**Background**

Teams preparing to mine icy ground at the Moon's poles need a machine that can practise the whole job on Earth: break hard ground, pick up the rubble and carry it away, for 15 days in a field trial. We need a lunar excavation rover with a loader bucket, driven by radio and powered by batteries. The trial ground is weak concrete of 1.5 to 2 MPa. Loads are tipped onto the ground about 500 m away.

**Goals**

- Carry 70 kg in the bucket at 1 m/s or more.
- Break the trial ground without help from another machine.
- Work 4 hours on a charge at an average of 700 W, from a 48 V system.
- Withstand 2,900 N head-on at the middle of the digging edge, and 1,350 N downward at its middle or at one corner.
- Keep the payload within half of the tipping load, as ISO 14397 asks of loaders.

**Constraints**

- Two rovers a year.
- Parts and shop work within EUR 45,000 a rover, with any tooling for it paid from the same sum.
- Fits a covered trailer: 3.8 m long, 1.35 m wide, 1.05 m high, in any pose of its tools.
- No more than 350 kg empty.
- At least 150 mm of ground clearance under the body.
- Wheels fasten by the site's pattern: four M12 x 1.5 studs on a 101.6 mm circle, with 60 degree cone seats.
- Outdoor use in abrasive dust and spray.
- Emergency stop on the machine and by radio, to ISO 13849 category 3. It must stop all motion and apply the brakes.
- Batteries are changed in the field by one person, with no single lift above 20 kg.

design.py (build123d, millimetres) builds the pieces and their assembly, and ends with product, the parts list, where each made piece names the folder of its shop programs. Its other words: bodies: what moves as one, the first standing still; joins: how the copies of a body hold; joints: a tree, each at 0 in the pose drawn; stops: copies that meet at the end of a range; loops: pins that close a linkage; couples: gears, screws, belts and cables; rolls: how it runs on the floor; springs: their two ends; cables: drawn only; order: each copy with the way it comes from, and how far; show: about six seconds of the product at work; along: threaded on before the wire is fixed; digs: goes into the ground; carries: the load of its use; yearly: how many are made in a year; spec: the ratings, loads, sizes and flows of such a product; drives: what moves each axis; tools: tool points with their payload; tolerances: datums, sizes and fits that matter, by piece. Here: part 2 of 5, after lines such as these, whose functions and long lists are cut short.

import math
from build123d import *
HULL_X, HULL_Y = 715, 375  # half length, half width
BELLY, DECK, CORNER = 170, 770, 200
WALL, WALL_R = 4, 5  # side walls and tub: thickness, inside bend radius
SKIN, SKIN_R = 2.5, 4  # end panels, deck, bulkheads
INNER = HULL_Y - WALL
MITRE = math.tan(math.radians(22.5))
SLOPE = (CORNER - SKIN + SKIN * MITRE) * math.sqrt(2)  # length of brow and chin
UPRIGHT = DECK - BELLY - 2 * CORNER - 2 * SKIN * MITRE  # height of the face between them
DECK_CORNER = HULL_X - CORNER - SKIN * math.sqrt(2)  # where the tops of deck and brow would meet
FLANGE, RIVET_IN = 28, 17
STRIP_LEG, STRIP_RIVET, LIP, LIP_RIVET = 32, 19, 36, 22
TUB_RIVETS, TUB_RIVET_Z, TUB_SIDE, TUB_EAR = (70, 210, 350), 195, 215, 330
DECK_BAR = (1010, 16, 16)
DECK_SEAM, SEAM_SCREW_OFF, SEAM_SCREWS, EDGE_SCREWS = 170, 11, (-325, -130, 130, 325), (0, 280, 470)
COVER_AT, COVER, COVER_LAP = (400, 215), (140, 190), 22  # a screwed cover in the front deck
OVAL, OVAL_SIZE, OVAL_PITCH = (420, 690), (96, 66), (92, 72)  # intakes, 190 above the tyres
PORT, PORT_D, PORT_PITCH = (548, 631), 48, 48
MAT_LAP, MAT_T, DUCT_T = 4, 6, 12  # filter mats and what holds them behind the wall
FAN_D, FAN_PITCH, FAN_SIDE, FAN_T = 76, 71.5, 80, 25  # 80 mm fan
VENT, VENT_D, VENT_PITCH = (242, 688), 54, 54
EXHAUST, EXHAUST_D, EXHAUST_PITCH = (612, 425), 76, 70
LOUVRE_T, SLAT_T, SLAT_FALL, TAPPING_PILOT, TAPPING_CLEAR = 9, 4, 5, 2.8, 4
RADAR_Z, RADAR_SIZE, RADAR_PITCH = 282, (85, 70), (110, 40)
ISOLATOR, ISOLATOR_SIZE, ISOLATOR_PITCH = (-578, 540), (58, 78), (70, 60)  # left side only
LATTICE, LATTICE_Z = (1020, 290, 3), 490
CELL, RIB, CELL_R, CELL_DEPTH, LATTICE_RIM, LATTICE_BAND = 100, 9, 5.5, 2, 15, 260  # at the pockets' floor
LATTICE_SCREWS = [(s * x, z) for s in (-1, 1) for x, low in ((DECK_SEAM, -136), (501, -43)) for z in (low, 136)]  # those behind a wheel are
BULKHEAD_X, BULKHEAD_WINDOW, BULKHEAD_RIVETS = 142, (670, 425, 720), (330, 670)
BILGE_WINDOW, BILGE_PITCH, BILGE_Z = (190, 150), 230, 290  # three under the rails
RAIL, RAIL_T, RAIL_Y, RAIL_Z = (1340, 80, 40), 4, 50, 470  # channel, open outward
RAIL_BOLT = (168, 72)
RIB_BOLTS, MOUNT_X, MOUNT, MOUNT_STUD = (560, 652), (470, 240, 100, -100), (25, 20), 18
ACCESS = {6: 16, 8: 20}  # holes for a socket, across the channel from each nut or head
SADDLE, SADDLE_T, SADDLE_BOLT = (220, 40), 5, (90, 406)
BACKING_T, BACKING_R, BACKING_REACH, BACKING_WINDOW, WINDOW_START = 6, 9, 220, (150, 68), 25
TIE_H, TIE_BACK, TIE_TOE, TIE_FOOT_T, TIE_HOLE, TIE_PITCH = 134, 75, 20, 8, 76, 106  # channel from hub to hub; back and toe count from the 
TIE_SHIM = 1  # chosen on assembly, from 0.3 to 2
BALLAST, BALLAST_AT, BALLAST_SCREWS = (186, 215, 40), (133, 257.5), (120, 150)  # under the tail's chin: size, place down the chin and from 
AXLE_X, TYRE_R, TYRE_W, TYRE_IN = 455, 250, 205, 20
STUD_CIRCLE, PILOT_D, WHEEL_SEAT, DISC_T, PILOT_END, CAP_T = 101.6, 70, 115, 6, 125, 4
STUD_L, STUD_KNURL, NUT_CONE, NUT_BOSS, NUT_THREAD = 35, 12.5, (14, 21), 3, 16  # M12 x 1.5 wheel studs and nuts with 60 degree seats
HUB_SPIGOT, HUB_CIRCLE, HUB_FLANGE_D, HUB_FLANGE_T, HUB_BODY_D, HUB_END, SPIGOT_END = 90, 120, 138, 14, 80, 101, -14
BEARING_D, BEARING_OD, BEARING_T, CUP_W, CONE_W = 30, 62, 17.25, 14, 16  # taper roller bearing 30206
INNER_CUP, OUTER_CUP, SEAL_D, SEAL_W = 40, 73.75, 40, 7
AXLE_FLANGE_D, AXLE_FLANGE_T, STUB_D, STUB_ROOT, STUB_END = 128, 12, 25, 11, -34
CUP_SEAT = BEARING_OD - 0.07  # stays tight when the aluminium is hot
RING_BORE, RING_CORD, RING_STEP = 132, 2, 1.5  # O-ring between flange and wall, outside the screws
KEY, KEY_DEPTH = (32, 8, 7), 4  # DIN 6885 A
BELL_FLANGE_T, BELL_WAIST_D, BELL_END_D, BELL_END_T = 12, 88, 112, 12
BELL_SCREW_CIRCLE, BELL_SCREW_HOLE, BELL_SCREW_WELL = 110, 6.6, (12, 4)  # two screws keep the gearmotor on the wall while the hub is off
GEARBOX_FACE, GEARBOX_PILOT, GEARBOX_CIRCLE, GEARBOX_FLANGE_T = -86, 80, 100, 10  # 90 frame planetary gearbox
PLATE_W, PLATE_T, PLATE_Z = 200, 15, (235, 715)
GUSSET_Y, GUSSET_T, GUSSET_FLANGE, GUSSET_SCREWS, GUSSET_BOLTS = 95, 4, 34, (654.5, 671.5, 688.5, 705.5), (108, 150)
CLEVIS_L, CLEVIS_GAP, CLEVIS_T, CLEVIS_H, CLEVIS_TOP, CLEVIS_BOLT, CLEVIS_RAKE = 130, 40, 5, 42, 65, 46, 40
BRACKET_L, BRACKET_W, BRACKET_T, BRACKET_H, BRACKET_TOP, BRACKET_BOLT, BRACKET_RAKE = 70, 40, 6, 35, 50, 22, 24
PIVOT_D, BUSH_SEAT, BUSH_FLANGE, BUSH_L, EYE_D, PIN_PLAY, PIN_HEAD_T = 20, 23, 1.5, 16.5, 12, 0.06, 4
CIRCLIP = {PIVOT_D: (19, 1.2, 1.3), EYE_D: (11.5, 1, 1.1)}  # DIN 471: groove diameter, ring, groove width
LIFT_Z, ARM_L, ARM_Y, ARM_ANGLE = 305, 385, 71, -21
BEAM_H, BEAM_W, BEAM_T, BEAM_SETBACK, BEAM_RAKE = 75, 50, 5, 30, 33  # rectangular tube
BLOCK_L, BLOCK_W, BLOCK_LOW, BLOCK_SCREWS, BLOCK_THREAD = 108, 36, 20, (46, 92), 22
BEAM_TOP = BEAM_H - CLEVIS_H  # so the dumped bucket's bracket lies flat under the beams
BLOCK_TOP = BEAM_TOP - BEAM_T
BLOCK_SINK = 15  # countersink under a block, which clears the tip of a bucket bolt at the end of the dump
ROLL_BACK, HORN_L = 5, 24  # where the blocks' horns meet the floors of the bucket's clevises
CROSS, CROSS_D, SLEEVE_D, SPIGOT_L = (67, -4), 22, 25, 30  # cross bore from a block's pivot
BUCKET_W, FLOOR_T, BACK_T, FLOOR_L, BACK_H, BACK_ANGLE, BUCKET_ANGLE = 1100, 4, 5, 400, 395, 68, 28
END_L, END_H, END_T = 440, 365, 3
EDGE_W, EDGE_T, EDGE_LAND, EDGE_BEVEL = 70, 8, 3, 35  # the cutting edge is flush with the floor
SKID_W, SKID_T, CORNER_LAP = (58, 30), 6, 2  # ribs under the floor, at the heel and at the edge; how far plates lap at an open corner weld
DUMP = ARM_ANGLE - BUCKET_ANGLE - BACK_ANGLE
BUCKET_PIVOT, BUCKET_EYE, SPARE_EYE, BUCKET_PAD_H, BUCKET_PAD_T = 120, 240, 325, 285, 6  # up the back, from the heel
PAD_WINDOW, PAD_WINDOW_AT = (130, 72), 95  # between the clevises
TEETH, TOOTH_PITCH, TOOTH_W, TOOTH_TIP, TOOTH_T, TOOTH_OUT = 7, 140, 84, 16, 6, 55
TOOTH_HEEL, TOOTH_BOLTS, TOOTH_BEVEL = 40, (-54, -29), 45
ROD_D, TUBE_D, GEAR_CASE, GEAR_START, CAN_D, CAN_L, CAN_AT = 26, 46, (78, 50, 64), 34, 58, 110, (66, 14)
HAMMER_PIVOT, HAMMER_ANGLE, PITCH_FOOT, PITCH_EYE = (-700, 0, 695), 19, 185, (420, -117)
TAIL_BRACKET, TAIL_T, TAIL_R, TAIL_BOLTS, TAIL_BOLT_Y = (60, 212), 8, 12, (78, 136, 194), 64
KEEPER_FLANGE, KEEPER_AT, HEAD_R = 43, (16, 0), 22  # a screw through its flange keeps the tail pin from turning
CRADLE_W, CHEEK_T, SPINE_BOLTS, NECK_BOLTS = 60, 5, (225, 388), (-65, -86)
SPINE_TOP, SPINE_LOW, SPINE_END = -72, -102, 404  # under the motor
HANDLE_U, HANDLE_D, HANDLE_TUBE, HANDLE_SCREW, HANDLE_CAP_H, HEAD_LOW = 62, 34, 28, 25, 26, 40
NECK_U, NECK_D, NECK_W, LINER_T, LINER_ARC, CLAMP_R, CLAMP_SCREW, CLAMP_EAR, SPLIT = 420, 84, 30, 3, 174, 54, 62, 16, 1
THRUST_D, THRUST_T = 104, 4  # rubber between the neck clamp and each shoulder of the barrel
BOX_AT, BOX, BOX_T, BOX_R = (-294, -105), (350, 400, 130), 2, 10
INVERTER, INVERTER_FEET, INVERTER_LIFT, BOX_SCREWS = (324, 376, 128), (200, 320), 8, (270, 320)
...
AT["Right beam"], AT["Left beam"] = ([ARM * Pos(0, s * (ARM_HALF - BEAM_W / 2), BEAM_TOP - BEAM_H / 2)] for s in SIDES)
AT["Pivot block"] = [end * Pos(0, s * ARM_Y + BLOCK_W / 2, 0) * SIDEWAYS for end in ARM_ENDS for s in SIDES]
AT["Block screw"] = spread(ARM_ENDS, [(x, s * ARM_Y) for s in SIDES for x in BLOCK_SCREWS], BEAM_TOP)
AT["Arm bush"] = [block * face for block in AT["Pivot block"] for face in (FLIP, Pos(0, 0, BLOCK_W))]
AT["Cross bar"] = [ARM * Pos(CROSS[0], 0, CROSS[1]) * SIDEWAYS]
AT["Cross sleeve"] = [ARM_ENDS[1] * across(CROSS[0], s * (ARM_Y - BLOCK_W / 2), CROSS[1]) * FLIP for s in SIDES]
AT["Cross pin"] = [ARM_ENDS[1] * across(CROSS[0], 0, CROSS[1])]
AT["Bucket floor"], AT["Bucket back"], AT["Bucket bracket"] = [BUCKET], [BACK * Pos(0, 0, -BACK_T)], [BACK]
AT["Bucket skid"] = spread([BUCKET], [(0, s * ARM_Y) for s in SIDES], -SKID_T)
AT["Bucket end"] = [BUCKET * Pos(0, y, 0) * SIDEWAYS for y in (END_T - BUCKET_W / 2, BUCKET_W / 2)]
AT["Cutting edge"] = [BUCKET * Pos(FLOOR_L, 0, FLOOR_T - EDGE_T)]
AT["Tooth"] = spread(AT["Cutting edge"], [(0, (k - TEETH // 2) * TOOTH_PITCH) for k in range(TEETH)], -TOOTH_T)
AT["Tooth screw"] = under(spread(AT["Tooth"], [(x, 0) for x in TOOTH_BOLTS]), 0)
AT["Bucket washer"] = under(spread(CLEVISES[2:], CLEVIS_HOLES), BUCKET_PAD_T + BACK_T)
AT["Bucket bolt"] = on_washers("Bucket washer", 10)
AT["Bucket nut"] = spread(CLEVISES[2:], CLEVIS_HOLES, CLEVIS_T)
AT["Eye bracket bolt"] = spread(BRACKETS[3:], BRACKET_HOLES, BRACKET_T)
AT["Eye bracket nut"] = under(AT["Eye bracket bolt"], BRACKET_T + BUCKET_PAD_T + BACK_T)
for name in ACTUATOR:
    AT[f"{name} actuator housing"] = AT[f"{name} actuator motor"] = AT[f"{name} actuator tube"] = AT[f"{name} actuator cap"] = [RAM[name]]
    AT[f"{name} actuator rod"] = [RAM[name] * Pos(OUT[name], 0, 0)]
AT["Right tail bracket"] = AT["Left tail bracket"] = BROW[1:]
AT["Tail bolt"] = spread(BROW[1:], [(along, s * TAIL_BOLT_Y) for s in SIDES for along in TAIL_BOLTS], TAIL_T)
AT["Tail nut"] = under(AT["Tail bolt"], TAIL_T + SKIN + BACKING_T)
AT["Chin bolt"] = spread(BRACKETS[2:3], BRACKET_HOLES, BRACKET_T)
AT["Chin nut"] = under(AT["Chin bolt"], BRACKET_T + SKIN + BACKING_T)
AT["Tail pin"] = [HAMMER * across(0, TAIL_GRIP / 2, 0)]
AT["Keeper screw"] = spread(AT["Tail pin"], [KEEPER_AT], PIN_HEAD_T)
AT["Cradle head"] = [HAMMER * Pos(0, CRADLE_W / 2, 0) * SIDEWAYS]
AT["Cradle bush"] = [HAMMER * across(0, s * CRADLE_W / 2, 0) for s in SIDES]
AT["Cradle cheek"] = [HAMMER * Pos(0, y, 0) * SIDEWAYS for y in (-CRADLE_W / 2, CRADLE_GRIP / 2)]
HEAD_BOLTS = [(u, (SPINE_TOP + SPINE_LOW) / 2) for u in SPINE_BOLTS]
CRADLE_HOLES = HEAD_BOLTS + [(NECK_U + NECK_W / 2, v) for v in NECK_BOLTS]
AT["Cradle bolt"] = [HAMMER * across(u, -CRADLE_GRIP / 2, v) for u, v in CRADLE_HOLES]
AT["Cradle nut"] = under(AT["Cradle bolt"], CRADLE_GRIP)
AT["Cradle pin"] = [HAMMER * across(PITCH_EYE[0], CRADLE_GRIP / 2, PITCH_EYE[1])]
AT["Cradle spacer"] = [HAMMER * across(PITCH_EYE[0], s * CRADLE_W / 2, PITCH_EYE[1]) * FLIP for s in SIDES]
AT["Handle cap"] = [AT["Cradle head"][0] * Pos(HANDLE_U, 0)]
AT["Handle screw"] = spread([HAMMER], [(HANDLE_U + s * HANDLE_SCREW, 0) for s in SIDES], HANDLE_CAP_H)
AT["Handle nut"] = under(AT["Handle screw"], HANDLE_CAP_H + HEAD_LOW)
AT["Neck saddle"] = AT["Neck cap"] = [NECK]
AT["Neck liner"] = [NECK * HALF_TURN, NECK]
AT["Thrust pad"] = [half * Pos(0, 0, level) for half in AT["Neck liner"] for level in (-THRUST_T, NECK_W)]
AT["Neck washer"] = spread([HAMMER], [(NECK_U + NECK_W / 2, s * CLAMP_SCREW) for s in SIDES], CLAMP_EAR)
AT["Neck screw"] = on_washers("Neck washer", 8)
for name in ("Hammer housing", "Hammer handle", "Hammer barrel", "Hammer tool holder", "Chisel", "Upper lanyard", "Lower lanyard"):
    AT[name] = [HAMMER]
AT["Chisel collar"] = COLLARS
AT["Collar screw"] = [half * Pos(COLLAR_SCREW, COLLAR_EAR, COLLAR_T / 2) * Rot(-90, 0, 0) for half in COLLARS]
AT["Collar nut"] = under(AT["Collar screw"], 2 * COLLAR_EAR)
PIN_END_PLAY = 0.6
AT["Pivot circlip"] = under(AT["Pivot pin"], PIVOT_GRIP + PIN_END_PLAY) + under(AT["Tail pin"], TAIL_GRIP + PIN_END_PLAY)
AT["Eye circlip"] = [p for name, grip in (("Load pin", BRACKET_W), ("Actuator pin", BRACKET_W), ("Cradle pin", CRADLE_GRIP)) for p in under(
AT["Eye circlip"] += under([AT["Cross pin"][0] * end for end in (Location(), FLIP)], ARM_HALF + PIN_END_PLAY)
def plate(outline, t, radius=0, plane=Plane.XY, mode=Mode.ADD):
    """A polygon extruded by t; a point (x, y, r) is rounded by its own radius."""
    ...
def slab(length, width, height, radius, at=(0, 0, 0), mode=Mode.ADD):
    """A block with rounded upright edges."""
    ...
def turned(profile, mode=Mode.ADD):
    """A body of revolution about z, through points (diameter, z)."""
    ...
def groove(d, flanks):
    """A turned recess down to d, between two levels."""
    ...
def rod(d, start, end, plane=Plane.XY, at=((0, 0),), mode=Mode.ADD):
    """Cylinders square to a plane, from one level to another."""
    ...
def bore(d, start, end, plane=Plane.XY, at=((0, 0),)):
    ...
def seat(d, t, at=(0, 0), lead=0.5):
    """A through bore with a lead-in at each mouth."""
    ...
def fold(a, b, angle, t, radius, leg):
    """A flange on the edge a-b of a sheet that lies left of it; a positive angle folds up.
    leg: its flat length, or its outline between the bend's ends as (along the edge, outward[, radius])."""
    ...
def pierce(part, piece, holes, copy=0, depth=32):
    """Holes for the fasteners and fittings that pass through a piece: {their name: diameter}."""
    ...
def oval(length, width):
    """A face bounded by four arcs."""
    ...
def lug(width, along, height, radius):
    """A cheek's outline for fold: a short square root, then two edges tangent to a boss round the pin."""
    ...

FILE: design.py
def side_wall(name):
    x, short = HULL_X, HULL_X - CORNER
    home = AT[name][0].inverse()
    with BuildPart() as wall:
        half = [(short, BELLY), (x, BELLY + CORNER), (x, DECK - CORNER), (short, DECK)]
        plate(half + [(-a, b) for a, b in half[::-1]], WALL, 7)
        with BuildSketch():
            with Locations(*[(s * OVAL[0], OVAL[1]) for s in SIDES]):
                add(oval(*OVAL_SIZE))
            for (at, z), d in ((PORT, PORT_D), (EXHAUST, EXHAUST_D), ((AXLE_X, TYRE_R), HUB_SPIGOT + 0.4)):
                with Locations((at, z), (-at, z)):
                    Circle(d / 2)
            with Locations(((home * Pos(VENT[0], 0, 0)).position.X, VENT[1])):
                Circle(VENT_D / 2)
            with Locations((0, RADAR_Z)):
                RectangleRounded(RADAR_SIZE[0] + 1, RADAR_SIZE[1] + 1, 2)
            with Locations((-340, LATTICE_Z), (0, LATTICE_Z), (340, LATTICE_Z)):
                RectangleRounded(280, 250, 25)  # hand holes behind the lattice panel
            if name == "Left wall":
                with Locations((-ISOLATOR[0], ISOLATOR[1])):
                    SlotOverall(ISOLATOR_SIZE[1] + 1, ISOLATOR_SIZE[0] + 1, rotation=90)
                    with GridLocations(*ISOLATOR_PITCH, 2, 2):
                        Circle(CLEAR[4] / 2)
        extrude(amount=WALL, mode=Mode.SUBTRACT)
        pierce(wall, name, {"Wall rivet": RIVET_HOLE, "Tub rivet": RIVET_HOLE, "Bar screw": CLEAR[5], "Lattice screw": CLEAR[5], "Wall nut": CLINCH[5][0],
                            "Gutter rivet": RIVET_HOLE, "Tray wall screw": CLEAR[5], "Bell screw": BELL_SCREW_HOLE, "Hub screw": CLEAR[8], "Tie screw": CLEAR[8], "Radar screw": CLEAR[4],
                            **dict.fromkeys(("Vent screw", "Louvre screw", "Port screw"), TAPPING_CLEAR)})
    return wall.part


def make_right_wall():
    return side_wall("Right wall")


def make_left_wall():
    return side_wall("Left wall")


def end_panel(name, length, start, stop, holes):
    """A facet of nose or tail, with a flange from start to stop along each side wall."""
    edge, y, gap = INNER - 0.5, INNER - SKIN - SKIN_R, SKIN
    half = [(3, edge), (start - gap, edge), (start - gap, y - gap, 1), (start, y - gap, 1), (start, y),
            (stop, y), (stop, y - gap, 1), (stop + gap, y - gap, 1), (stop + gap, edge), (length - 3, edge)]
    with BuildPart() as panel:
        plate(half + [(p[0], -p[1], *p[2:]) for p in half[::-1]], SKIN)
        fold((start, -y), (stop, -y), -90, SKIN, SKIN_R, FLANGE - SKIN - SKIN_R)
        fold((stop, y), (start, y), -90, SKIN, SKIN_R, FLANGE - SKIN - SKIN_R)
        pierce(panel, name, {"Wall rivet": RIVET_HOLE, "Strip rivet": RIVET_HOLE, **holes})
    return panel.part


def brow(name, holes):
    with BuildPart() as panel:
        add(end_panel(name, SLOPE, 25, SLOPE - 14, {"Gland": 16.2, "Camera screw": CLEAR[4], "Brow nut": CLINCH[5][0], **holes}))
        bore(CAMERA_D + 0.6, 0, SKIN, at=[CAMERA])
    return panel.part


def make_nose_brow():
    return brow("Nose brow", {"Gusset bolt": CLEAR[6], "Stop button body": 22.3})  # 22 mm control-panel hole


def make_tail_brow():
    return brow("Tail brow", {"Tail bolt": CLEAR[10]})


def make_nose_face():
    return end_panel("Nose face", UPRIGHT, 14, UPRIGHT - 14, {"Plate bolt": CLEAR[10]})


def make_tail_face():
    return end_panel("Tail face", UPRIGHT, 14, UPRIGHT - 14, {})


def make_nose_chin():
    return end_panel("Nose chin", SLOPE, 14, 220, {"Lip rivet": RIVET_HOLE})


def make_tail_chin():
    return end_panel("Tail chin", SLOPE, 14, 220, {"Lip rivet": RIVET_HOLE, "Chin bolt": CLEAR[8], "Ballast nut": CLINCH[8][0]})


def make_ballast_plate():
    """Weighs the tail down against the bucket's load; stands clear of the pitch actuator's motor, and above the belly"""
    with BuildPart() as ballast:
        slab(*BALLAST, 5)
        bore(CLEAR[8], 0, BALLAST[2], at=corners(*BALLAST_SCREWS))
    return ballast.part


def corner_strip(name, length, holes):
    """Laps the seam between two facets."""
    x, y = -SKIN_R * MITRE, length / 2
    with BuildPart() as strip:
        plate([(-STRIP_LEG, -y, SKIN), (x, -y), (x, y), (-STRIP_LEG, y, SKIN)], SKIN)
        fold((x, -y), (x, y), -45, SKIN, SKIN_R, STRIP_LEG + x)
        pierce(strip, name, holes)
    return strip.part


def make_nose_strip():
    return corner_strip("Nose strip", NOSE_STRIP_L, {"Strip rivet": RIVET_HOLE})


def make_tail_strip():
    return corner_strip("Tail strip", 2 * INNER - 2, {"Strip rivet": RIVET_HOLE})


def make_deck_strip():
    """Riveted to an end deck and screwed to the brow, so that it comes off with the deck."""
    return corner_strip("Deck strip", 2 * INNER - 2, {"Deck rivet": RIVET_HOLE, "Strip screw": CLEAR[5] + 0.5})


def make_bulkhead():
    """Flanged on four sides; its top flange carries a seam of the deck"""
    bend = SKIN + SKIN_R
    y, low, high = INNER - bend, BELLY + WALL + bend, DECK - SKIN - bend
    foot, head, side = y - 9, INNER - DECK_BAR[1] - 3, (TUB_SIDE + 7, DECK - SKIN - DECK_BAR[2] - 4)
    width, sill, lintel = BULKHEAD_WINDOW
    with BuildPart() as bulkhead:
        half = [(foot, low), (foot, side[0]), (y, side[0]), (y, side[1]), (head, side[1]), (head, high)]
        plate(half + [(-a, b) for a, b in half[::-1]], SKIN)
        slab(width, lintel - sill, SKIN, 20, (0, (sill + lintel) / 2, 0), Mode.SUBTRACT)
        for at in (-BILGE_PITCH, 0, BILGE_PITCH):
            slab(*BILGE_WINDOW, SKIN, 45, (at, BILGE_Z, 0), Mode.SUBTRACT)
        fold((-foot, low), (foot, low), 90, SKIN, SKIN_R, 33)
        fold((head, high), (-head, high), 90, SKIN, SKIN_R, 43)
        fold((y, side[0]), (y, side[1]), 90, SKIN, SKIN_R, 33)
        fold((-y, side[1]), (-y, side[0]), 90, SKIN, SKIN_R, 33)
        pierce(bulkhead, "Bulkhead", {"Wall rivet": RIVET_HOLE, "Floor rivet": RIVET_HOLE, "Seam nut": CLINCH[5][0],
                                      "Bulkhead nut": CLINCH[5][0], "Saddle bolt": CLEAR[8]})
        bore(CLEAR[6], 0, SKIN, at=[FRAME_EARTH])
    return bulkhead.part


RAIL_HOLES = [(x, *sizes) for row, sizes in ((RAIL_BOLT[:1], (ACCESS[8], CLEAR[8])), (MOUNT_X, (CLEAR[6], ACCESS[6])),
                                             ([BATTERY_X + s * HANGER_X for s in SIDES], (ACCESS[6], CLEAR[6]))) for x in both(row)]  # x, in the upper and the lower flange


def make_rail():
    """Channel that ties the nose plate to the tail brackets"""
    length, web, flange = RAIL
    with BuildPart() as rail:
        Box(length, web, flange, align=UP)
        with Locations((0, 0, RAIL_T)):
            Box(length, web - 2 * RAIL_T, flange, align=UP, mode=Mode.SUBTRACT)
        pierce(rail, "Rail", {"Rib bolt": CLEAR[10]})
        for x, *sizes in RAIL_HOLES:
            for d, reach in zip(sizes, (web, -web)):
                bore(d, 0, reach, Plane.XZ, [(x, RAIL_BOLT[1] - RAIL_Y)])
    return rail.part


def angle_section(w, h, t):
    return [(0, 0), (w, 0), (w, t), (t, t), (t, h), (0, h)]


def make_rail_saddle():
    """Angle under the rails at a bulkhead"""
    length, leg = SADDLE
    with BuildPart() as saddle:
        plate(angle_section(leg, leg, SADDLE_T), length, plane=Plane.XY.offset(-length / 2))
        pierce(saddle, "Rail saddle", {"Rail bolt": CLEAR[8], "Saddle bolt": CLEAR[8]})
    return saddle.part


def backing(name, holes, chin_window):
    """Lies inside brow, face and chin, and takes a tool's bolts; open between its ribs, where no bolt bears"""
    inset, y = (SKIN + BACKING_T + BACKING_R) * MITRE, PLATE_W / 2
    home, (length, width) = AT["Nose backing"][0].inverse(), BACKING_WINDOW
    windows = ((BROW, SLOPE - WINDOW_START - length / 2, length), (FACE, UPRIGHT / 2, length), (CHIN, WINDOW_START + chin_window / 2, chin_window))
    with BuildPart() as sheet:
        plate([(inset, -y), (UPRIGHT - inset, -y), (UPRIGHT - inset, y), (inset, y)], BACKING_T)
        fold((inset, y), (inset, -y), -45, BACKING_T, BACKING_R, BACKING_REACH)
        fold((UPRIGHT - inset, -y), (UPRIGHT - inset, y), -45, BACKING_T, BACKING_R, BACKING_REACH)
        for frames, along, size in windows:
            with BuildSketch(Plane(home * frames[0] * Pos(along, 0))) as window:
                RectangleRounded(size, width, 20)
            extrude(window.sketch, -2 * BACKING_T, mode=Mode.SUBTRACT)
        pierce(sheet, name, holes)
    return sheet.part


def make_nose_backing():
    return backing("Nose backing", {"Plate bolt": CLEAR[10], "Gusset bolt": 7}, 180)


def make_tail_backing():
    return backing("Tail backing", {"Tail bolt": CLEAR[10], "Chin bolt": CLEAR[8]}, 100)


def make_backing_rib():
    """TIG-welded into a backing plate and bolted to a rail"""
    deep, x = SKIN + BACKING_T, RIB_BOLTS[0] - 20
    spots = [(BROW, SLOPE - BACKING_REACH, 35, 5), (BROW, SLOPE - BACKING_REACH, deep, 0), (FACE, deep * MITRE, deep, 12),
             (CHIN, deep * MITRE, deep, 12), (CHIN, BACKING_REACH, deep, 0), (CHIN, BACKING_REACH, 35, 5)]
    rim = [((frames[0] * Pos(s, 0, -depth)).position, r) for frames, s, depth, r in spots]
    tongue = [(x + 85, 55, 30), (x, 28, 10)]
    with BuildPart() as rib:
        plate([(p.X, p.Z, r) for p, r in rim] + [(at, RAIL_Z - z, r) for at, z, r in tongue] + [(at, RAIL_Z + z, r) for at, z, r in tongue[::-1]], BACKING_T)
        bore(CLEAR[10], 0, BACKING_T, at=[(at, RAIL_Z) for at in RIB_BOLTS])
    return rib.part


def make_hub_tie():
    """Takes the overhung wheels' bending from hub to hub, which the walls alone would not bear; the rear motors' plugs stand through its holes"""
    x = TIE_H / 2 - SKIN - SKIN_R
    with BuildPart() as tie:
        Box(2 * x, 2 * TIE_END, SKIN, align=UP)
        bore(TIE_HOLE, 0, SKIN, at=[(0, (k + 0.5) * TIE_PITCH) for k in range(-3, 3)])
        for s in SIDES:
            fold((s * x, -s * TIE_END), (s * x, s * TIE_END), 90, SKIN, SKIN_R, TIE_BACK - TIE_TOE - SKIN - SKIN_R)
    return tie.part


def tie_seat(t):
    bead = 5
    half = [(bead - TIE_TOE, TIE_H / 2 + bead), (-TIE_BACK - bead, TIE_H / 2 + bead), (-HUB_FLANGE_D / 2, 8), (-28, 39), (bead - TIE_TOE, BELL_WAIST_D / 2)]
    lower = [(x, -y) for x, y in half]
    with BuildPart() as foot:
        plate(half[2:] + half[:2] + lower[1::-1] + lower[:1:-1], t, 4)
        bore(CLINCH[8][0], 0, t, at=TIE_HOLES)
    return foot.part


def make_tie_foot():
    """TIG-welded to each end of a hub tie, and clamped to the bell's flange by two of the hub's screws"""
    return tie_seat(TIE_FOOT_T)


def make_tie_shim():
    """Takes up what the bent tub and the welded tie stray in length"""
    return tie_seat(TIE_SHIM)


def make_deck_bar():
    """Tapped M5 for the wall and the deck"""
    with BuildPart() as bar:
        Box(*DECK_BAR)
        pierce(bar, "Deck bar", {"Bar screw": 5, "Deck screw": 5})
    return bar.part


def end_deck(name, holes):
    start, end = DECK_SEAM + 0.5, DECK_CORNER - 3
    with BuildPart() as deck:
        slab(end - start, 2 * INNER - 1, SKIN, 2, ((start + end) / 2, 0, 0))
        pierce(deck, name, {"Deck screw": CLEAR[5], "Seam screw": CLEAR[5], "Deck rivet": RIVET_HOLE, "Lamp screw": CLEAR[4], "Lamp": 12, **holes})
    return deck.part


def make_front_deck():
    with BuildPart() as deck:
        add(end_deck("Front deck", {"Satellite antenna": 16.2, "Stub antenna": 16.2, "Cover nut": CLINCH[5][0]}))
        slab(*(side - 2 * COVER_LAP for side in COVER), SKIN, 10, (*COVER_AT, 0), Mode.SUBTRACT)
    return deck.part


def make_deck_cover():
    """Closes the hand hole over the actuator bridges' plugs."""
    with BuildPart() as cover:
        slab(*COVER, SKIN, 6)
        bore(CLEAR[5], 0, SKIN, at=COVER_HOLES)
    return cover.part


def make_rear_deck():
    return end_deck("Rear deck", {"Gland": 16.2, "Inverter screw": CLEAR[5], "Clip screw": CLEAR[6], "Earth stud": CLEAR[6]})


def make_middle_deck():
    with BuildPart() as deck:
        slab(2 * DECK_SEAM - 1, 2 * INNER - 1, SKIN, 2)
        pierce(deck, "Middle deck", {"Deck screw": CLEAR[5], "Seam screw": CLEAR[5], "Button nut": CLINCH[5][0], "Deck stop button base": 22.3})
    return deck.part


def lattice_cells(grow=0):
    """The triangular pockets: three rows, with a plain band in the middle one."""
    rise, reach, count = CELL * math.sqrt(3) / 2, LATTICE[0] / 2 - LATTICE_RIM + grow, LATTICE[0] // CELL
    with BuildSketch() as cells:
        for row in (-1, 0, 1):
            for k in range(-count, count + 1):
                point = 1 if (k + row) % 2 else -1
                if row or abs(k) * CELL / 2 > LATTICE_BAND:
                    with Locations((k * CELL / 2, row * rise - point * rise / 6)):
                        RegularPolygon(rise / 3 - RIB / 2 + grow, 3, major_radius=False, rotation=90 * point)
        Rectangle(2 * reach, LATTICE[1], mode=Mode.INTERSECT)
        fillet(cells.vertices(), CELL_R + grow)
    return cells.sketch


def make_lattice_panel():
    with BuildPart() as panel:
        slab(*LATTICE, 5)
        extrude(Pos(0, 0, LATTICE[2]) * lattice_cells(CELL_DEPTH), CELL_DEPTH, dir=(0, 0, -1), mode=Mode.SUBTRACT)
        flanks = [f for f in panel.faces() if abs(f.center().Z + CELL_DEPTH / 2 - LATTICE[2]) < 0.01]
        draft(flanks, Plane.XY.offset(LATTICE[2]), 45)
        bore(CLEAR[5], 0, LATTICE[2], at=LATTICE_SCREWS)
    return panel.part


def make_oval_filter():
    """Open-cell filter foam; its rim tucks behind the wall, and it is plucked out through the port for washing."""
    with BuildPart() as mat:
        extrude(oval(*(size + 2 * MAT_LAP for size in OVAL_SIZE)), MAT_T, dir=(0, 0, 1))
    return mat.part

def make_round_filter():
    with BuildPart() as mat:
        rod(PORT_D + 2 * MAT_LAP, 0, MAT_T)
    return mat.part


def mat_holder(length, width, throat, pitch):
    """A block behind the wall, with a cross in its throat for the mat to lie on."""
    slab(length, width, DUCT_T, 5)
    with BuildSketch() as sketch:
        Circle(throat / 2)
        for turn in (0, 90):
            Rectangle(throat, SLAT_T, rotation=turn, mode=Mode.SUBTRACT)
    extrude(sketch.sketch, DUCT_T, mode=Mode.SUBTRACT)
    bore(TAPPING_PILOT, 0, DUCT_T, at=corners(*pitch))


def make_fan_duct():
    """Holds an intake's mat, and carries the fan behind it"""
    with BuildPart() as duct:
        mat_holder(*(size + 20 for size in OVAL_SIZE), OVAL_SIZE[1], OVAL_PITCH)
        extrude(Pos(0, 0, DUCT_T) * oval(*(size + 2 * MAT_LAP for size in OVAL_SIZE)), MAT_T, dir=(0, 0, -1), mode=Mode.SUBTRACT)
        bore(TAPPING_PILOT, 0, DUCT_T, at=corners(FAN_PITCH, FAN_PITCH))
    return duct.part


def make_port_holder():
    """Holds a round port's mat"""
    with BuildPart() as holder:
        mat_holder(PORT_D + 14, PORT_D + 14, PORT_D, (PORT_PITCH, PORT_PITCH))
        bore(PORT_D + 2 * MAT_LAP, DUCT_T - MAT_T, DUCT_T)
    return holder.part


def louvre(d, pitch, count):
    """A flange behind the wall, and a ring that stands flush in it; its slats fall outward to shed spray."""
    depth = LOUVRE_T + WALL
    fall, land = SLAT_FALL / 2, 1.4
    lower = [(fall, 0), (fall, land), (-fall, depth - land), (-fall, depth)]
    with BuildPart() as slats:
        for k in range(count):
            y = (k + 1) * d / (count + 1) - (d + SLAT_T) / 2
            plate([(y + a, z) for a, z in lower] + [(y + a + SLAT_T, z) for a, z in lower[::-1]], d, plane=Plane.YZ.offset(-d / 2))
        rod(d - 3, 0, depth, mode=Mode.INTERSECT)
    with BuildPart() as grille:
        slab(pitch + 12, pitch + 12, LOUVRE_T, 5)
        rod(d - 0.8, LOUVRE_T, depth)
        bore(d - 6, 0, depth)
        add(slats.part)
        bore(TAPPING_PILOT, 0, LOUVRE_T, at=corners(pitch, pitch))
    return grille.part


def make_vent_louvre():
    return louvre(VENT_D, VENT_PITCH, 4)


def make_fan_louvre():
    """Lets the fans' air out behind a wheel."""
    return louvre(EXHAUST_D, EXHAUST_PITCH, 5)


def make_deck_box():
    """A milky hood over the inverter, open toward its fans."""
    bend = BOX_T + BOX_R
    x, y, drop = BOX[0] / 2 - bend, BOX[1] / 2, BOX[2] - bend - INVERTER_LIFT
    with BuildPart() as box:
        half = [(x - 2, bend - y), (x - 2, bend + 2 - y), (x, bend + 2 - y), (x, y)]
        plate(half + [(-a, b) for a, b in half[::-1]], BOX_T)
        fold((x, bend + 2 - y), (x, y), -90, BOX_T, BOX_R, drop)
        fold((-x, y), (-x, bend + 2 - y), -90, BOX_T, BOX_R, drop)
        wing = [(0, 2), (-bend - 2, 2), (-bend - 2, drop, 3)]
        fold((2 - x, bend - y), (x - 2, bend - y), -90, BOX_T, BOX_R, wing + [(2 * x - 4 - p[0], *p[1:]) for p in wing[::-1]])
        bore(7, 0, BOX_T, at=corners(*BOX_SCREWS))
    return box.part


# ---------------------------------------------------------------- trays


def make_battery_tray():
    """Hangs from a rail and is screwed to the wall; its lips take the battery's thrust in ramming, and its holes suit either side."""
    bend = SKIN + SKIN_R
    x, tab = BATTERY[0] / 2 + BATTERY_PLAY - SKIN_R, TRAY_SCREWS[-1] + 12
    hanger, wall = RAIL_BOLT[1] - BATTERY_Y, INNER - BATTERY_Y - bend
    inner, outer = hanger - 14, wall - 4
    with BuildPart() as tray:
        half = [(x, inner), (x, outer), (tab, outer), (tab, wall)]
        plate(half + [(-a, b) for a, b in half[::-1]], SKIN)
        for edge in (((x, inner), (x, outer)), ((tab, wall), (-tab, wall)), ((-x, outer), (-x, inner))):
            fold(*edge, 90, SKIN, SKIN_R, TRAY_LIP - SKIN_R)
        bore(CLEAR[6], 0, SKIN, at=corners(2 * STRAP_X, 2 * POST_Y) + [(s * HANGER_X, hanger) for s in SIDES])
        bore(CLINCH[5][0], -wall - bend, -wall, Plane.XZ, [(at, SKIN + TRAY_SCREW_Z) for at in both(TRAY_SCREWS)])
    return tray.part


def pillar(length):
    """Round bar, tapped M6 at both ends."""
    with BuildPart() as bar:
        rod(POST_D, 0, length)
        for d, depth in ((6, POST_THREAD), (5, POST_DRILL)):
            bore(d, 0, depth)
            bore(d, length - depth, length)
    return bar.part


def make_tray_hanger():
    return pillar(HANGER_L)


def make_battery_post():
    """Stands beside the battery, and sets how far the strap squeezes its pad."""
    return pillar(POST_L)


def make_cable_gutter():
    length, width, height = GUTTER
    bend = SKIN + SKIN_R
    x, y = length / 2, width / 2 - bend
    with BuildPart() as gutter:
        Box(length, 2 * y, SKIN, align=UP)
        for s in SIDES:
            fold((s * x, s * y), (-s * x, s * y), 90, SKIN, SKIN_R, height - bend)
        pierce(gutter, "Cable gutter", {"Gutter rivet": RIVET_HOLE})
    return gutter.part


def make_battery_strap():
    """With its two screws out, the battery stands free: it is lifted over the lip, forward, and up through the rear deck's opening."""
    x, y = STRAP_W / 2 - SKIN - SKIN_R, POST_Y + 12
    with BuildPart() as strap:
        Box(2 * x, 2 * y, SKIN, align=UP)
        for s in SIDES:
            fold((s * x, -s * y), (s * x, s * y), 90, SKIN, SKIN_R, 14)
        pierce(strap, "Battery strap", {"Strap screw": CLEAR[6]})
    return strap.part


def make_battery_pad():
    with BuildPart() as pad:
        slab(STRAP_W - 14, BATTERY[1] - 14, PAD_T, 5)
    return pad.part


def tray(name, holes):
    x, y = TRAYS[name][1] / 2 - SKIN - SKIN_R, TRAY_W / 2
    with BuildPart() as sheet:
        Box(2 * x, 2 * y, SKIN, align=UP)
        for s in SIDES:
            fold((s * x, -s * y), (s * x, s * y), 90, SKIN, SKIN_R, 18)
        pierce(sheet, name, {"Tray nut": CLEAR[6], "Module screw": CLEAR[4], **holes})
    return sheet.part


def make_electronics_tray():
    return tray("Electronics tray", {"Standoff screw": CLEAR[3]})


def make_power_tray():
    return tray("Power tray", {})


def make_control_board():
    with BuildPart() as board:
        slab(*BOARD, BOARD_R)
        bore(3.2, 0, BOARD[2], at=corners(*BOARD_HOLES))
    return board.part


# ---------------------------------------------------------------- hubs

HOUSING_OUTSIDE = [(HUB_BODY_D - 2, HUB_END), (HUB_BODY_D, HUB_END - 1), (HUB_BODY_D, HUB_FLANGE_T + 8), (HUB_BODY_D + 16, HUB_FLANGE_T),
                   (HUB_FLANGE_D - 2, HUB_FLANGE_T), (HUB_FLANGE_D, HUB_FLANGE_T - 1), (HUB_FLANGE_D, RING_STEP)]
HOUSING_SPIGOT = [(HUB_SPIGOT - 2, SPIGOT_END), (HUB_SPIGOT - 0.04, SPIGOT_END + 1), (HUB_SPIGOT - 0.04, 0), (RING_BORE, 0), (RING_BORE, RING_STEP)]
HOUSING_OUTER_BORE = [(BEARING_OD + 1, HUB_END), (CUP_SEAT, HUB_END - 1), (CUP_SEAT, OUTER_CUP), (56, OUTER_CUP), (56, INNER_CUP)]
HOUSING_INNER_BORE = [(70, SPIGOT_END), (68, SPIGOT_END + 1), (68, INNER_CUP - 21), (CUP_SEAT, INNER_CUP - 15), (CUP_SEAT, INNER_CUP)]


def make_hub_housing():
    with BuildPart() as housing:
        turned(HOUSING_OUTSIDE + HOUSING_SPIGOT[::-1] + HOUSING_INNER_BORE + HOUSING_OUTER_BORE[::-1])
        bore(CLEAR[8], 0, HUB_FLANGE_T, at=circle_of(HUB_CIRCLE, 6))
        bore(BELL_SCREW_WELL[0], 0, BELL_SCREW_WELL[1], at=BELL_SCREWS)
    return housing.part


BELL_FACE = -2 * WALL
BELL_WAIST = (BELL_FACE - BELL_FLANGE_T, GEARBOX_FACE + BELL_END_T)
BELL_BORE = [(HUB_SPIGOT + 1, BELL_FACE), (HUB_SPIGOT, BELL_FACE - 0.5), (HUB_SPIGOT, SPIGOT_END - 1), (GEARBOX_PILOT, SPIGOT_END - 1), (GEARBOX_PILOT, GEARBOX_FACE + 1.5),
             (GEARBOX_PILOT + 1.5, GEARBOX_FACE)]


def make_gearbox_bell():
    """Centres the gearbox on the hub's spigot, and clamps wall and tub against the hub's flange."""
    with BuildPart() as bell:
        turned(BELL_BORE + [(BELL_END_D, GEARBOX_FACE), (BELL_END_D, BELL_WAIST[1]), (BELL_WAIST_D, BELL_WAIST[1]), (BELL_WAIST_D, BELL_WAIST[0]),
                            (HUB_FLANGE_D, BELL_WAIST[0]), (HUB_FLANGE_D, BELL_FACE)])
        bore(CLEAR[8], BELL_WAIST[0], BELL_FACE, at=TIE_HOLES)
        bore(8, BELL_WAIST[0], BELL_FACE, at=BELL_THREADS)
        bore(5, BELL_WAIST[0], BELL_FACE, at=BELL_SCREWS)
        bore(6, GEARBOX_FACE, BELL_WAIST[1], at=circle_of(GEARBOX_CIRCLE, 4, 45))
    return bell.part


AXLE_BACK, AXLE_SHOULDER = WHEEL_SEAT - AXLE_FLANGE_T, OUTER_CUP + BEARING_T
AXLE_RELIEF, AXLE_RELIEF_D, CAP_THREAD, CAP_DRILL = (22, 26), 27.7, 16, 22  # run-out of the M30 x 1.5 thread; the cap screw's hole
DRIVER_NOTCH, DRIVER_NOTCHES = 76, circle_of(158, 4, 45)  # scallops between the studs, which let a straight driver through to the hub's screws
AXLE_SHANK = [(STUB_D - 2, STUB_END), (STUB_D, STUB_END + 1), (STUB_D, STUB_ROOT), (AXLE_RELIEF_D, STUB_ROOT), (BEARING_D, STUB_ROOT + 1.2), (BEARING_D, AXLE_SHOULDER),
              (SEAL_D - 2, AXLE_SHOULDER), (SEAL_D, AXLE_SHOULDER + 2.5), (SEAL_D, AXLE_BACK - 1.5), (SEAL_D + 3, AXLE_BACK), (AXLE_FLANGE_D - 2, AXLE_BACK), (AXLE_FLANGE_D, AXLE_BACK + 1)]
AXLE_HEAD = [(PILOT_D - 2, PILOT_END), (PILOT_D, PILOT_END - 1), (PILOT_D, WHEEL_SEAT), (AXLE_FLANGE_D - 2, WHEEL_SEAT), (AXLE_FLANGE_D, WHEEL_SEAT - 1)]


def keyway(middle):
    with BuildSketch(Plane.YZ.offset(STUB_D / 2 - KEY_DEPTH)) as slot:
        with Locations((0, middle)):
            SlotOverall(KEY[0], KEY[1], rotation=90)
    extrude(slot.sketch, KEY_DEPTH, mode=Mode.SUBTRACT)


def make_axle():
    with BuildPart() as axle:
        turned([(0, STUB_END), *AXLE_SHANK, *AXLE_HEAD[::-1], (0, PILOT_END)])
        groove(AXLE_RELIEF_D, AXLE_RELIEF)
        keyway(AXLE_KEY)
        bore(STUD_KNURL, AXLE_BACK, WHEEL_SEAT, at=circle_of(STUD_CIRCLE, 4))  # 4 x 101.6 wheel pattern
        bore(DRIVER_NOTCH, AXLE_BACK, WHEEL_SEAT, at=DRIVER_NOTCHES)
        bore(8, PILOT_END - CAP_THREAD, PILOT_END)
        bore(6.8, PILOT_END - CAP_DRILL, PILOT_END)
    return axle.part


def make_hub_cap():
    with BuildPart() as cap:
        rod(PILOT_D - 1, 0, CAP_T)
        bore(CLEAR[8], 0, CAP_T)
        bore(5, 0, CAP_T, at=circle_of(46, 6))
    return cap.part


# ---------------------------------------------------------------- loader


def make_nose_plate():
    """Carries the arm's clevises and both actuators, and is bolted through the face to the backing."""
    with BuildPart() as nose:
        slab(PLATE_W, PLATE_Z[1] - PLATE_Z[0], PLATE_T, 3, (0, sum(PLATE_Z) / 2, 0))
        pierce(nose, "Nose plate", {"Plate bolt": CLEAR[10], "Gusset screw": CLEAR[6], "Clevis screw": 10, "Bracket screw": 8})
    return nose.part


def gusset(name, angle):
    """Props the top of the nose plate against the brow."""
    bend = GUSSET_T + SKIN_R
    side = PLATE_Z[1] - FACE[0].position.Z - bend * math.sqrt(2)
    slope = [(14 - side, -14), (-52, 52 - side)]
    with BuildPart() as web:
        plate([(-bend, 0), (10 - side, 0, 2), (17 - side, -11), *slope, (-49, 55 - side), (-bend - 4, bend + 10 - side, 2), (-bend - 4, -70), (-bend, -70)], GUSSET_T)
        fold((-bend, -70), (-bend, 0), angle, GUSSET_T, SKIN_R, GUSSET_FLANGE - bend)
        fold(*slope, angle, GUSSET_T, SKIN_R, GUSSET_FLANGE - bend)
        pierce(web, name, {"Gusset bolt": CLEAR[6], "Gusset clinch nut": CLINCH[6][0]}, depth=10)
    return web.part


def make_right_gusset():
    return gusset("Right gusset", -90)


def make_left_gusset():
    return gusset("Left gusset", 90)


def fork(length, width, height, t, rake, pin_d, pin_height, bolt, holes):
    """A raked length of channel, reamed in line for its pin; it floats on its bolts, which are tightened with the pin in."""
    top = length / 2 - height * math.tan(math.radians(rake))
    with BuildPart() as channel:
        plate([(-length / 2, 0), (length / 2, 0), (top, height), (-top, height)], width, plane=Plane.XZ.offset(-width / 2))
        with Locations((0, 0, t)):
            Box(length, width - 2 * t, height, align=UP, mode=Mode.SUBTRACT)
        bore(pin_d, -width, width, Plane.XZ, [(0, pin_height)])
        bore(CLEAR[bolt], 0, t, at=holes)
    return channel.part


PIVOT_FORK = (CLEVIS_L, PIVOT_GRIP, CLEVIS_TOP, CLEVIS_T, CLEVIS_RAKE, PIVOT_D, CLEVIS_H, 10, CLEVIS_HOLES)
ACTUATOR_FORK = (BRACKET_L, BRACKET_W, BRACKET_TOP, BRACKET_T, BRACKET_RAKE, EYE_D, BRACKET_H, 8, BRACKET_HOLES)


def make_pivot_clevis():
    return fork(*PIVOT_FORK)


def make_actuator_bracket():
    return fork(*ACTUATOR_FORK)


BEAM_END = ARM_L - BEAM_SETBACK - BEAM_H / 2 * math.tan(math.radians(BEAM_RAKE))  # the middle of the raked cut
BEAM_CROSS = [(x, CROSS[1] + BEAM_H / 2 - BEAM_TOP) for x in (CROSS[0], ARM_L - CROSS[0])]


def beam(name, side):
    """A closed tube, which takes the twist of a load on one corner of the bucket; its underside, behind the raked tip, ends the dump."""
    tip, top = ARM_L - BEAM_SETBACK, BEAM_H / 2
    with BuildPart() as tube:
        with BuildSketch(Plane.YZ.offset(BEAM_SETBACK)):
            Rectangle(BEAM_W, BEAM_H)
            Rectangle(BEAM_W - 2 * BEAM_T, BEAM_H - 2 * BEAM_T, mode=Mode.SUBTRACT)
        extrude(amount=tip - BEAM_SETBACK)
        rake = [(tip, top), (tip, -top), (2 * BEAM_END - tip, -top)]
        plate(rake, 2 * BEAM_W, plane=Plane.XZ.offset(-BEAM_W), mode=Mode.SUBTRACT)
        pierce(tube, name, {"Block screw": CLEAR[10]})
        bore(SLEEVE_D + 1, 0, side * BEAM_W, Plane.XZ, BEAM_CROSS)
        bore(CLEAR[12], 0, -side * BEAM_W, Plane.XZ, BEAM_CROSS[1:])
    return tube.part


def make_right_beam():
    return beam("Right beam", -1)


def make_left_beam():
    return beam("Left beam", 1)


def make_pivot_block():
    """Carries two bushes at one end of a beam; tapped M10 from above. At the tip, its horn ends the bucket's roll-back."""
    floor = Rot(0, 0, DUMP - ROLL_BACK) * Pos(0, CLEVIS_T - CLEVIS_H)
    heel, toe = ((floor * Pos(-s, 0)).position for s in (0, HORN_L))
    with BuildPart() as block:
        plate([(BLOCK_L, -BLOCK_LOW), (BLOCK_L, BLOCK_TOP), (14, BLOCK_TOP, 60), (toe.X, toe.Y, 1), (heel.X, heel.Y, 4), (-14, -BLOCK_LOW, BLOCK_LOW)], BLOCK_W)
        seat(BUSH_SEAT, BLOCK_W)
        seat(CROSS_D, BLOCK_W, CROSS)
        spots = [(x, BLOCK_W / 2) for x in BLOCK_SCREWS]
        bore(8.5, -BLOCK_TOP, BLOCK_LOW, Plane.XZ, spots)
        bore(10, -BLOCK_TOP, BLOCK_THREAD - BLOCK_TOP, Plane.XZ, spots)
        with Locations(Pos(BLOCK_SCREWS[0], -BLOCK_LOW, BLOCK_W / 2) * SIDEWAYS):
            CounterSinkHole(8.5 / 2, BLOCK_SINK / 2, BLOCK_LOW, counter_sink_angle=90)
    return block.part


CROSS_SPAN = ARM_Y - BLOCK_W / 2
CROSS_BAR_END = [(CROSS_D - 2, CROSS_SPAN + SPIGOT_L), (CROSS_D - 0.04, CROSS_SPAN + SPIGOT_L - 1), (CROSS_D - 0.04, CROSS_SPAN), (SLEEVE_D, CROSS_SPAN)]
SLEEVE_L, SLEEVE_BORE = CROSS_SPAN - ROD_D / 2 - 0.5, 12.2
SLEEVE = [(CROSS_D - 2, -SPIGOT_L), (CROSS_D - 0.04, 1 - SPIGOT_L), (CROSS_D - 0.04, 0), (SLEEVE_D, 0), (SLEEVE_D, SLEEVE_L)]


def make_cross_bar():
    """Spaces the two beams at their root"""
    with BuildPart() as bar:
        turned([(0, CROSS_BAR_END[0][1]), *CROSS_BAR_END, *[(d, -z) for d, z in CROSS_BAR_END[::-1]], (0, -CROSS_BAR_END[0][1])])
    return bar.part


def make_cross_sleeve():
    """Carries the cross pin up to the lift actuator's eye"""
    with BuildPart() as sleeve:
        turned([(SLEEVE_BORE, -SPIGOT_L), *SLEEVE, (SLEEVE_BORE, SLEEVE_L)])
    return sleeve.part


def pin_profile(d, grip, flange=0):
    """From the tip to the head, which bears on z = 0."""
    head = flange or d + 6
    return [(d - 2, -grip - 6), (d - PIN_PLAY, -grip - 5), (d - PIN_PLAY, 0), (head, 0), (head, PIN_HEAD_T)]


def pin_groove(d, grip):
    """The circlip groove's diameter, and the levels of its flanks."""
    root, _, width = CIRCLIP[d]
    return root, (-grip - PIN_END_PLAY, -grip - PIN_END_PLAY - width)


def pin(d, grip, flange=0):
    with BuildPart() as headed:
        profile = pin_profile(d, grip, flange)
        turned([(0, profile[0][1]), *profile, (0, profile[-1][1])])
        groove(*pin_groove(d, grip))
        if flange:
            bore(CLEAR[5], 0, PIN_HEAD_T, at=[KEEPER_AT])
    return headed.part


def make_pivot_pin():
    return pin(PIVOT_D, PIVOT_GRIP)


def make_tail_pin():
    return pin(PIVOT_D, TAIL_GRIP, KEEPER_FLANGE)


def make_cross_pin():
    """Ground bar with a circlip at each end, so that nothing clamps the actuator's eye"""
    with BuildPart() as bar:
        half = pin_profile(EYE_D, ARM_HALF)[:3]
        turned([(0, half[0][1]), *half, (0, 0)])
        groove(*pin_groove(EYE_D, ARM_HALF))
        mirror(about=Plane.XY)
    return bar.part


def make_actuator_pin():
    return pin(EYE_D, BRACKET_W)


def make_cradle_pin():
    return pin(EYE_D, CRADLE_GRIP)


BUCKET_SPAN = BUCKET_W - 2 * END_T
BACK_FOOT = (FLOOR_T + polar(BACK_T, BACK_ANGLE)[0]) / math.sin(math.radians(BACK_ANGLE))
FLOOR_START = (BACK_TURN * Pos(BACK_FOOT, 0, -BACK_T)).position.X - CORNER_LAP


def make_bucket_floor():
    """Leaves the heel's corner open, so that the weld from outside goes right through."""
    with BuildPart() as floor:
        with Locations((FLOOR_START, 0)):
            Box(FLOOR_L - EDGE_W - FLOOR_START, BUCKET_SPAN, FLOOR_T, align=(Align.MIN, Align.CENTER, Align.MIN))
    return floor.part


def make_bucket_skid():
    """A rib under the floor, in line with a beam: it leads the teeth's load from the cutting edge round the heel into the bracket"""
    half = [(-CORNER_LAP, SKID_W[0] / 2), (FLOOR_L - EDGE_W, SKID_W[1] / 2)]
    with BuildPart() as skid:
        plate(half + [(x, -y) for x, y in half[::-1]], SKID_T, 2)
    return skid.part


def make_cutting_edge():
    """A bevelled bar that stiffens the lip, welded to the floor and between the ends; tapped for the teeth, which take the wear."""
    run = (EDGE_T - EDGE_LAND) / math.tan(math.radians(EDGE_BEVEL))
    with BuildPart() as edge:
        plate([(-EDGE_W, 0), (0, 0), (0, EDGE_LAND), (-run, EDGE_T), (-EDGE_W, EDGE_T)], BUCKET_SPAN, plane=Plane.XZ.offset(-BUCKET_SPAN / 2))
        pierce(edge, "Cutting edge", {"Tooth screw": 8})
    return edge.part


def make_bucket_back():
    """Stands on the floor with its inner edge; two spare holes lie above the actuator's bracket."""
    y = BUCKET_SPAN / 2
    with BuildPart() as back:
        plate([(BACK_FOOT, -y), (BACK_H, -y, 3), (BACK_H, y, 3), (BACK_FOOT, y)], BACK_T)
        pierce(back, "Bucket back", {"Bucket bolt": CLEAR[10], "Eye bracket bolt": CLEAR[8]})
        bore(CLEAR[8], 0, BACK_T, at=[(SPARE_EYE + x, 0) for x, _ in BRACKET_HOLES])
    return back.part


def make_bucket_end():
    with BuildPart() as end:
        plate([(0, 0, 2), (FLOOR_L - EDGE_W, FLOOR_T - EDGE_T), (END_L, FLOOR_T - EDGE_T, 2), (END_L, FLOOR_T, 2), (*polar(END_H, BACK_ANGLE), 2)], END_T)
    return end.part


def make_bucket_bracket():
    """A doubler, welded to the back all round and in its window, and to both skids at the heel, where it meets the beams at the end of the dump."""
    half = [(0, PLATE_W / 2, 2), (BUCKET_PIVOT + CLEVIS_L / 2 + 20, PLATE_W / 2, 40), (BUCKET_PAD_H, BRACKET_W, 30)]
    with BuildPart() as pad:
        plate(half + [(x, -y, r) for x, y, r in half[::-1]], BUCKET_PAD_T)
        slab(*PAD_WINDOW, BUCKET_PAD_T, 30, (PAD_WINDOW_AT, 0, 0), Mode.SUBTRACT)
        pierce(pad, "Bucket bracket", {"Bucket bolt": CLEAR[10], "Eye bracket bolt": CLEAR[8]})
    return pad.part


TOOTH_EDGE, TOOTH_LAND = [(0, -TOOTH_W / 2), (TOOTH_OUT, -TOOTH_TIP / 2), (TOOTH_OUT, TOOTH_TIP / 2), (0, TOOTH_W / 2)], 2


def make_tooth():
    with BuildPart() as tooth:
        plate([(-EDGE_W, -TOOTH_HEEL / 2, 4), *TOOTH_EDGE, (-EDGE_W, TOOTH_HEEL / 2, 4)], TOOTH_T)
        run = TOOTH_T / math.tan(math.radians(TOOTH_BEVEL))
        for a, b in zip(TOOTH_EDGE, TOOTH_EDGE[1:]):
            along = (Vector(*b) - Vector(*a)).normalized()
            section = Plane(Vector(*a, TOOTH_LAND) - along * TOOTH_W, Vector(-along.Y, along.X), along)
            plate([(0, 0), (run, TOOTH_T), (0, TOOTH_T)], 3 * TOOTH_W, plane=section, mode=Mode.SUBTRACT)
        with Locations(*[Pos(x, 0) * FLIP for x in TOOTH_BOLTS]):
            CounterSinkHole(CLEAR[8] / 2, SUNK_HEAD[8][0] / 2, counter_sink_angle=90)
    return tooth.part


# ---------------------------------------------------------------- hammer cradle

TAIL_PIN = (BROW[1].inverse() * HAMMER).position


def tail_bracket(name, side, holes):
    """A foot on the brow, and a cheek that carries one end of the hammer's pin; steel, for the blows."""
    start, stop = TAIL_BRACKET[::side]
    heel, toe = side * (TAIL_GRIP / 2 + TAIL_R), side * (PLATE_W / 2 - 4)
    with BuildPart() as bracket:
        plate([(start, heel), (stop, heel), (stop, toe, 8), (start, toe, 8)], TAIL_T)
        fold((start, heel), (stop, heel), 90, TAIL_T, TAIL_R, lug(abs(stop - start), abs(TAIL_PIN.X - start), TAIL_PIN.Z - TAIL_T - TAIL_R, 23))
        bore(PIVOT_D, -TAIL_GRIP, TAIL_GRIP, Plane.XZ, [(TAIL_PIN.X, TAIL_PIN.Z)])
        pierce(bracket, name, {"Tail bolt": CLEAR[10], **holes})
    return bracket.part


def make_right_tail_bracket():
    return tail_bracket("Right tail bracket", 1, {"Keeper screw": 5})


def make_left_tail_bracket():
    return tail_bracket("Left tail bracket", -1, {})


def make_cradle_head():
    """The pivot's boss, the lower half of the handle clamp, and a spine that takes the chisel's thrust, side load and twist from the neck past the handle"""
    end = HANDLE_U + HANDLE_SCREW + 8
    spine = [(end + 4, -HEAD_LOW, 10), (150, SPINE_LOW, 20), (SPINE_END, SPINE_LOW, 3), (SPINE_END, SPINE_TOP, 3), (163, SPINE_TOP, 15), (end, -SPLIT, 3)]
    with BuildPart() as head:
        plate([(-HEAD_R, HEAD_R, 20), (-HEAD_R, -16, 20), (20, -HEAD_LOW, 20), *spine, (19, -SPLIT, 9.5), (19, HEAD_R, 12)], CRADLE_W)
        bore(HANDLE_TUBE, 0, CRADLE_W, at=[(HANDLE_U, 0)])
        seat(BUSH_SEAT, CRADLE_W)
        bore(CLEAR[8], 0, CRADLE_W, at=HEAD_BOLTS)
        bore(CLEAR[6], 0, HEAD_LOW, Plane.XZ, [(HANDLE_U + s * HANDLE_SCREW, CRADLE_W / 2) for s in SIDES])
    return head.part


def make_handle_cap():
    x = HANDLE_SCREW + 7
    with BuildPart() as cap:
        plate([(-x, SPLIT), (x, SPLIT), (x, HANDLE_CAP_H, 2), (-x, HANDLE_CAP_H, 2)], CRADLE_W)
        bore(HANDLE_TUBE, 0, CRADLE_W)
        bore(CLEAR[6], -HANDLE_CAP_H, 0, Plane.XZ, [(s * HANDLE_SCREW, CRADLE_W / 2) for s in SIDES])
    return cap.part


def neck_half(foot):
    """Half a ring with two ears, which close metal to metal; the saddle has a foot that fits between the cheeks."""
    x, s = CLAMP_SCREW + 9, -1 if foot else 1
    rim = [(x, 0), (x, CLAMP_EAR, 2)]
    rim += [(CLAMP_R, CLAMP_EAR, 8), (CRADLE_W / 2, 50, 10), (CRADLE_W / 2, foot, 3)] if foot else [(CLAMP_R - 4, CLAMP_EAR, 8), (CLAMP_R - 21, CLAMP_R, 40)]
    with BuildPart() as half:
        plate([(p[0], s * p[1], *p[2:]) for p in rim] + [(-p[0], s * p[1], *p[2:]) for p in rim[::-1]], NECK_W)
        bore(NECK_D + 2 * (LINER_T - LINER_SQUEEZE), 0, NECK_W)
        bore(8 if foot else CLEAR[8], -CLAMP_EAR - 1, CLAMP_EAR + 1, Plane.XZ, [(k * CLAMP_SCREW, NECK_W / 2) for k in SIDES])
        if foot:
            bore(CLEAR[8], -CRADLE_W, CRADLE_W, Plane.YZ, [(v, NECK_W / 2) for v in NECK_BOLTS])
    return half.part


def make_neck_saddle():
    return neck_half(12 - NECK_BOLTS[-1])


def make_neck_cap():
    return neck_half(0)


def make_neck_liner():
    """Rubber isolator in each half of the neck clamp"""
    with BuildPart() as liner:
        with BuildSketch(Plane.XZ.rotated((0, 0, 90 - LINER_ARC / 2))):
            with Locations((NECK_D / 2 - LINER_SQUEEZE, 0)):
                Rectangle(LINER_T, NECK_W, align=Align.MIN)
        revolve(axis=Axis.Z, revolution_arc=LINER_ARC)
    return liner.part


def make_thrust_pad():
    """Half a rubber washer on a face of the neck clamp: the barrel's shoulders bear on these, at 1 MPa under the full feed"""
    with BuildPart() as pad:
        with BuildSketch():
            Circle(THRUST_D / 2)
            Circle(NECK_D / 2 + LINER_SQUEEZE, mode=Mode.SUBTRACT)
            with Locations((0, SPLIT)):
                Rectangle(THRUST_D, THRUST_D, align=(Align.CENTER, Align.MIN), mode=Mode.INTERSECT)
        extrude(amount=THRUST_T)
    return pad.part


def make_cradle_cheek():
    """Joins the spine to the saddle and carries the actuator's pin; its finger reaches down beside the rod."""
    (u, v), start, top = PITCH_EYE, SPINE_BOLTS[0] - 20, NECK_BOLTS[0] + 11
    with BuildPart() as cheek:
        plate([(start, SPINE_TOP, 4), (start, -104, 4), (218, -104, 8), (322, -196, 5), (346, -172, 5), (276, -104, 4), (u - 36, -104, 10),
               (u - 16, v - 18, 14), (u + 20, v - 18, 14), (u + 34, -100, 10), (u + 34, top, 5), (u, top, 5), (SPINE_END, SPINE_TOP, 10)], CHEEK_T)
        bore(CLEAR[8], 0, CHEEK_T, at=CRADLE_HOLES)
        bore(EYE_D, 0, CHEEK_T, at=[PITCH_EYE])
    return cheek.part
